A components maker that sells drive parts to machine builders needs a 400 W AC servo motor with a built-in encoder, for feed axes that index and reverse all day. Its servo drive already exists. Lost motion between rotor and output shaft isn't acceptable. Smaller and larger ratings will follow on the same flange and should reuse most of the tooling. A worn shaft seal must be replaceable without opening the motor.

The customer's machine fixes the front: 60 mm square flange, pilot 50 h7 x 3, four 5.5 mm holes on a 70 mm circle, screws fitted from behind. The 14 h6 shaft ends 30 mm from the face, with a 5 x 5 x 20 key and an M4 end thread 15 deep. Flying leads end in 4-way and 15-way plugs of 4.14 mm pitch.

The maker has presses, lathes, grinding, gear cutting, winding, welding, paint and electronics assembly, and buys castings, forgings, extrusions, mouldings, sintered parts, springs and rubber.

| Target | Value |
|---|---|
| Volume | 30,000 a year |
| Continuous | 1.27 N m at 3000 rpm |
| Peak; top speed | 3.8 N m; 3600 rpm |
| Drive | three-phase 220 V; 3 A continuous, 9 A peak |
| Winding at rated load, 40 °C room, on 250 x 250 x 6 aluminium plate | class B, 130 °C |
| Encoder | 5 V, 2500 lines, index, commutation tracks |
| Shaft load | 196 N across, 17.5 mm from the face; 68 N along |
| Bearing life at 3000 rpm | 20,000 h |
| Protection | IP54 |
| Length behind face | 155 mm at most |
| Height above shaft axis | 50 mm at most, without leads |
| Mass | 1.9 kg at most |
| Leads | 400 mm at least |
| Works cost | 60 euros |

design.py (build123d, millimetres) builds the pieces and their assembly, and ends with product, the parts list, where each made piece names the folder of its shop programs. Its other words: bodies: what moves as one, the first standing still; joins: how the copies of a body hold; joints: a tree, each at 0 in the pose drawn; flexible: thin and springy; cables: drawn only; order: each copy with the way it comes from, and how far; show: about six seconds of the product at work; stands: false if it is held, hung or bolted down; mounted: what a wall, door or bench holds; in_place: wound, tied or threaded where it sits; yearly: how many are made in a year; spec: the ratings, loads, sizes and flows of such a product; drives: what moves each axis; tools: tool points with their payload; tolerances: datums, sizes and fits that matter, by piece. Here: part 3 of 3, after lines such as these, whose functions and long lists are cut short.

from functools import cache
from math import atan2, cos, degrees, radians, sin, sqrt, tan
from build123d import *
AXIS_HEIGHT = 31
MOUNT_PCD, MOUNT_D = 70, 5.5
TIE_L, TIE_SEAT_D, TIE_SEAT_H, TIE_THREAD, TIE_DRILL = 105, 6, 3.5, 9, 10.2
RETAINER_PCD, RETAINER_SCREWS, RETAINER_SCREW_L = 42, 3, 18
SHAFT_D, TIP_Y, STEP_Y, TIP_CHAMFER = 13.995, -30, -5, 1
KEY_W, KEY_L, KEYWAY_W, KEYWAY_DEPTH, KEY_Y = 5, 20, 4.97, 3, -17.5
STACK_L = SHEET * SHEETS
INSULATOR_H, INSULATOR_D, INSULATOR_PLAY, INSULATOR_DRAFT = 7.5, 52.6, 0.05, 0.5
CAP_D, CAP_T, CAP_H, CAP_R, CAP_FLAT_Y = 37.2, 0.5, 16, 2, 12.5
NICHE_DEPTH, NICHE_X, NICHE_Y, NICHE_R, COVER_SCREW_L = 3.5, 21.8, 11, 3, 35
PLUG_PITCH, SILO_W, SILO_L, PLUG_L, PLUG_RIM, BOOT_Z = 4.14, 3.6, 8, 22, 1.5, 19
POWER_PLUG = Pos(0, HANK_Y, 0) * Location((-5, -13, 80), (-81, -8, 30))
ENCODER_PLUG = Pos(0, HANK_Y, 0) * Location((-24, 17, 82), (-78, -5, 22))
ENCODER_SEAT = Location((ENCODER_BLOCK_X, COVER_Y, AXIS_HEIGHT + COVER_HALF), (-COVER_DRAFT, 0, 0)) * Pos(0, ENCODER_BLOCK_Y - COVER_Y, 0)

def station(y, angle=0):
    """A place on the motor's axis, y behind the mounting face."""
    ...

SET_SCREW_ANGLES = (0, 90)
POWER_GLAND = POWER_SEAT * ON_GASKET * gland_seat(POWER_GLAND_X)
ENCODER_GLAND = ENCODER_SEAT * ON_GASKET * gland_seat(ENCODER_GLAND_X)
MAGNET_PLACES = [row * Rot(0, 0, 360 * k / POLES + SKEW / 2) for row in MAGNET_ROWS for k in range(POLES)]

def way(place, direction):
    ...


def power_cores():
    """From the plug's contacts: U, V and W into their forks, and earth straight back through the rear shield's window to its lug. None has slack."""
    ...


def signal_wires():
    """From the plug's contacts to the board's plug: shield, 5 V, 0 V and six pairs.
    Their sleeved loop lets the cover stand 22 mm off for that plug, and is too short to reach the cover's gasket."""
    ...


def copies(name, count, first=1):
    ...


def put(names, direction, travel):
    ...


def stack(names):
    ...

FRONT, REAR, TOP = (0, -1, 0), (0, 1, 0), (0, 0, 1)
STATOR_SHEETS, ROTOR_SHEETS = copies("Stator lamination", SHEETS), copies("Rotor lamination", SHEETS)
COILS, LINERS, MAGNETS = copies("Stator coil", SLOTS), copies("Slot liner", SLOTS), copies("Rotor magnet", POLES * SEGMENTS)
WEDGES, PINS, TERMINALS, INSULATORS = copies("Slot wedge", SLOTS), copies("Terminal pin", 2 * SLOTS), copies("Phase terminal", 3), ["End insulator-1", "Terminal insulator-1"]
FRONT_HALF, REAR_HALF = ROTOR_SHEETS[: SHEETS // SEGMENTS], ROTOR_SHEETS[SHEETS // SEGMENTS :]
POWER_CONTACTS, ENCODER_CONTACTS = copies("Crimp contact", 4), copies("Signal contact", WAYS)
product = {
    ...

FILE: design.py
    # Rails, both from the servo drive, which also holds the breaker, the overload trip, the contactor and the stop circuit:
    #   3 x 220 V, 2.1 A rated, 6.5 A peak: power plug pins 1 to 3 (U, V, W), 0.5 mm2 cores, phase terminals, connection board, terminal pins, four coils a phase, star point
    #   protective earth: power plug pin 4, ring lug on its own screw on the rear shield's back; bare joint faces and screw seats carry it on
    #   5 V, 0.2 A: encoder plug pins 2 and 3, 28 AWG, socket J1, angle sensor U1 and line drivers U2 and U3
    #   signals: A, B, Z and U, V, W as six RS-422 pairs on pins 4 to 15, to the drive's encoder input; the shield on pin 1
    # There is no brake and no fan.
    "cables": [
        *power_cores(),
        *signal_wires(),
    ],
    "order": [
        {"group": "stator core", "steps": stack(STATOR_SHEETS)},
        {"group": "pinned insulator", "steps": [{"put": ["Terminal insulator-1"]}, put(PINS, REAR, 5)]},
        {"group": "ring board", "steps": [{"put": ["Connection board-1"]}, put(TERMINALS, REAR, 3)]},
        {"group": "wound stator", "steps": [
            {"put": ["@stator core"]},
            put("End insulator-1", FRONT, 5), put("@pinned insulator", REAR, 5),
            put(LINERS, REAR, STACK_L + 2 * INSULATOR_H),
            {"put": COILS, "in_place": "wound"},
            put(WEDGES, FRONT, STACK_L + 2 * INSULATOR_H),
            put("@ring board", REAR, 5),
            {"put": ["Barrier tape-1"], "in_place": "wound"}]},
        {"group": "front half core", "steps": stack(FRONT_HALF)},
        {"group": "rear half core", "steps": stack(REAR_HALF)},
        {"group": "rotor", "steps": [
            {"put": ["Shaft-1"]},
            put("Balance plate-1", REAR, 100), put("@front half core", REAR, 100), put("@rear half core", REAR, 70), put("Balance plate-2", REAR, 40),
            *[put(magnet, way(place, (1, 0, 0)), 8) for magnet, place in zip(MAGNETS, MAGNET_PLACES)],
            {"put": ["Magnet band-1"], "in_place": "wound"},
            put("Bearing retainer-1", FRONT, 50),
            put(["Front bearing inner ring-1", "Front bearing outer ring-1"], FRONT, 50),
            put("Circlip-1", FRONT, 40),
            put(["Rear bearing inner ring-1", "Rear bearing outer ring-1"], REAR, 25)]},
        {"group": "seal", "steps": [{"put": ["Seal cover-1"]}, put("Shaft seal-1", REAR, 8)]},
        {"group": "front end", "steps": [
            {"put": ["Front shield-1"]},
            put("Dowel-3", REAR, 10), put("Front O-ring-1", REAR, 8),
            put("@rotor", REAR, 50), put("@seal", FRONT, 38),
            put(copies("Retainer screw", RETAINER_SCREWS), FRONT, 25)]},
        {"group": "rear end", "steps": [
            {"put": ["Rear shield-1"]},
            put("Rear O-ring-1", FRONT, 10), put("Wave washer-1", FRONT, 12)]},
        {"group": "magnet hub", "steps": [{"put": ["Encoder hub-1"]}, put("Encoder magnet-1", REAR, 5)]},
        {"group": "sensor board", "steps": [{"put": ["Encoder board-1"]}, put("Board socket-1", REAR, 5)]},
        # both harnesses are finished and tested on the bench; boot and hood go on their leads first, and the contacts are crimped to the cores before they snap in
        {"group": "power end", "steps": [{"put": ["Power plug-1"]}, put(POWER_CONTACTS, way(POWER_PLUG, TOP), PLUG_L), put("Power boot-1", way(POWER_PLUG, TOP), 5)]},
        {"group": "encoder end", "steps": [{"put": ["Encoder plug-1"]}, put(ENCODER_CONTACTS, way(ENCODER_PLUG, TOP), PLUG_L), put("Encoder hood-1", way(ENCODER_PLUG, TOP), 5)]},
        # the cores leave the block by its open foot, and are sleeved and bent there before the gasket goes over them
        {"group": "power harness", "steps": [
            {"put": ["Power outlet-1"]},
            put("Cable gland-1", way(POWER_GLAND, TOP), 6), {"put": ["Power lead-1"], "in_place": "threaded"}, {"put": ["Core sleeve-1"], "in_place": "threaded"},
            put("Power gasket-1", (0, 0, -1), 6), put("@power end", way(POWER_PLUG, (0, 0, -1)), 10)]},
        {"group": "encoder harness", "steps": [
            {"put": ["Encoder outlet-1"]},
            put("Cable gland-2", way(ENCODER_GLAND, TOP), 6), {"put": ["Encoder lead-1"], "in_place": "threaded"},
            put("Encoder gasket-1", way(ENCODER_SEAT, (0, 0, -1)), 8), put("@encoder end", way(ENCODER_PLUG, (0, 0, -1)), 10)]},
        # the board's plug and the sleeve are on the harness already, and pass the cover's hole lengthwise
        {"group": "encoder lid", "steps": [
            {"put": ["Encoder cover-1"]},
            put("@encoder harness", way(ENCODER_SEAT, TOP), 10), {"put": ["Signal sleeve-1"], "in_place": "threaded"},
            put(copies("Outlet screw", 2, 3), way(ENCODER_SEAT, TOP), 20), put("Cover gasket-1", FRONT, 5)]},
        {"put": ["Frame-1"]},
        put("Dowel-1", FRONT, 10), put("Dowel-2", REAR, 10),
        put("@wound stator", REAR, 90),
        # the phase cores drop into their forks, and are soldered there from the open rear end, before the rotor goes in
        put("@power harness", TOP, 10), put(copies("Outlet screw", 2), TOP, 20),
        put("@front end", FRONT, 112),
        # the lug is on the earth core already, and comes through the shield's window
        put("@rear end", REAR, 25),
        put("Earth lug-1", REAR, 10), put("Lock washer-1", REAR, 10), put("Earth screw-1", REAR, 14),
        put(copies("Sealing washer", 4), REAR, 6), put(copies("Tie screw", 4), REAR, TIE_L + 5),
        put("@magnet hub", REAR, 10),
        *[put(f"Set screw-{k + 1}", way(station(0, angle), (1, 0, 0)), 6) for k, angle in enumerate(SET_SCREW_ANGLES)],
        put("Encoder housing-1", REAR, 20), put(copies("Encoder screw", 2), REAR, 12),
        put("@sensor board", REAR, 6), put(copies("Standoff", 2), REAR, 8),
        put("Encoder cap-1", REAR, CAP_H + 2), put(copies("Cap screw", 2), REAR, 6),
        # the plug is latched while the lid is held off on the sleeved loop
        put("Board plug-1", TOP, 8), put("@encoder lid", REAR, 34), put(copies("Cover screw", 4), REAR, COVER_SCREW_L + 5),
        put("Key-1", (-1, 0, 0), 6),
        put("Rating label-1", TOP, 3), put("Warning label-1", (1, 0, 0), 3),
        {"put": ["Cable tie-1"], "in_place": "tied"},
    ],
    "show": [
        {"move": {"shaft": 180}, "seconds": 1}, {"move": {"shaft": 90}, "seconds": 0.7}, {"move": {"shaft": -180}, "seconds": 1.3},
        {"move": {"shaft": 1080}, "seconds": 3, "steady": True},
    ],
    "stands": False,
    "mounted": ["Front shield-1"],
    "spec": {
        "grams": 1800, "volts": 220, "watts": 400, "ip": 54,
        "mates": [["Front shield-1", f"PCD {MOUNT_PCD}"], ["Shaft-1", "M4"]],
        "loads": [{"on": "Shaft-1", "newtons": 196, "way": [0, 0, -1], "at": [0, KEY_Y, AXIS_HEIGHT]}, {"on": "Shaft-1", "newtons": 68, "way": [0, 1, 0], "at": [0, TIP_Y, AXIS_HEIGHT]}, {"joint": "shaft", "newton_metres": 3.8}],
    },
}
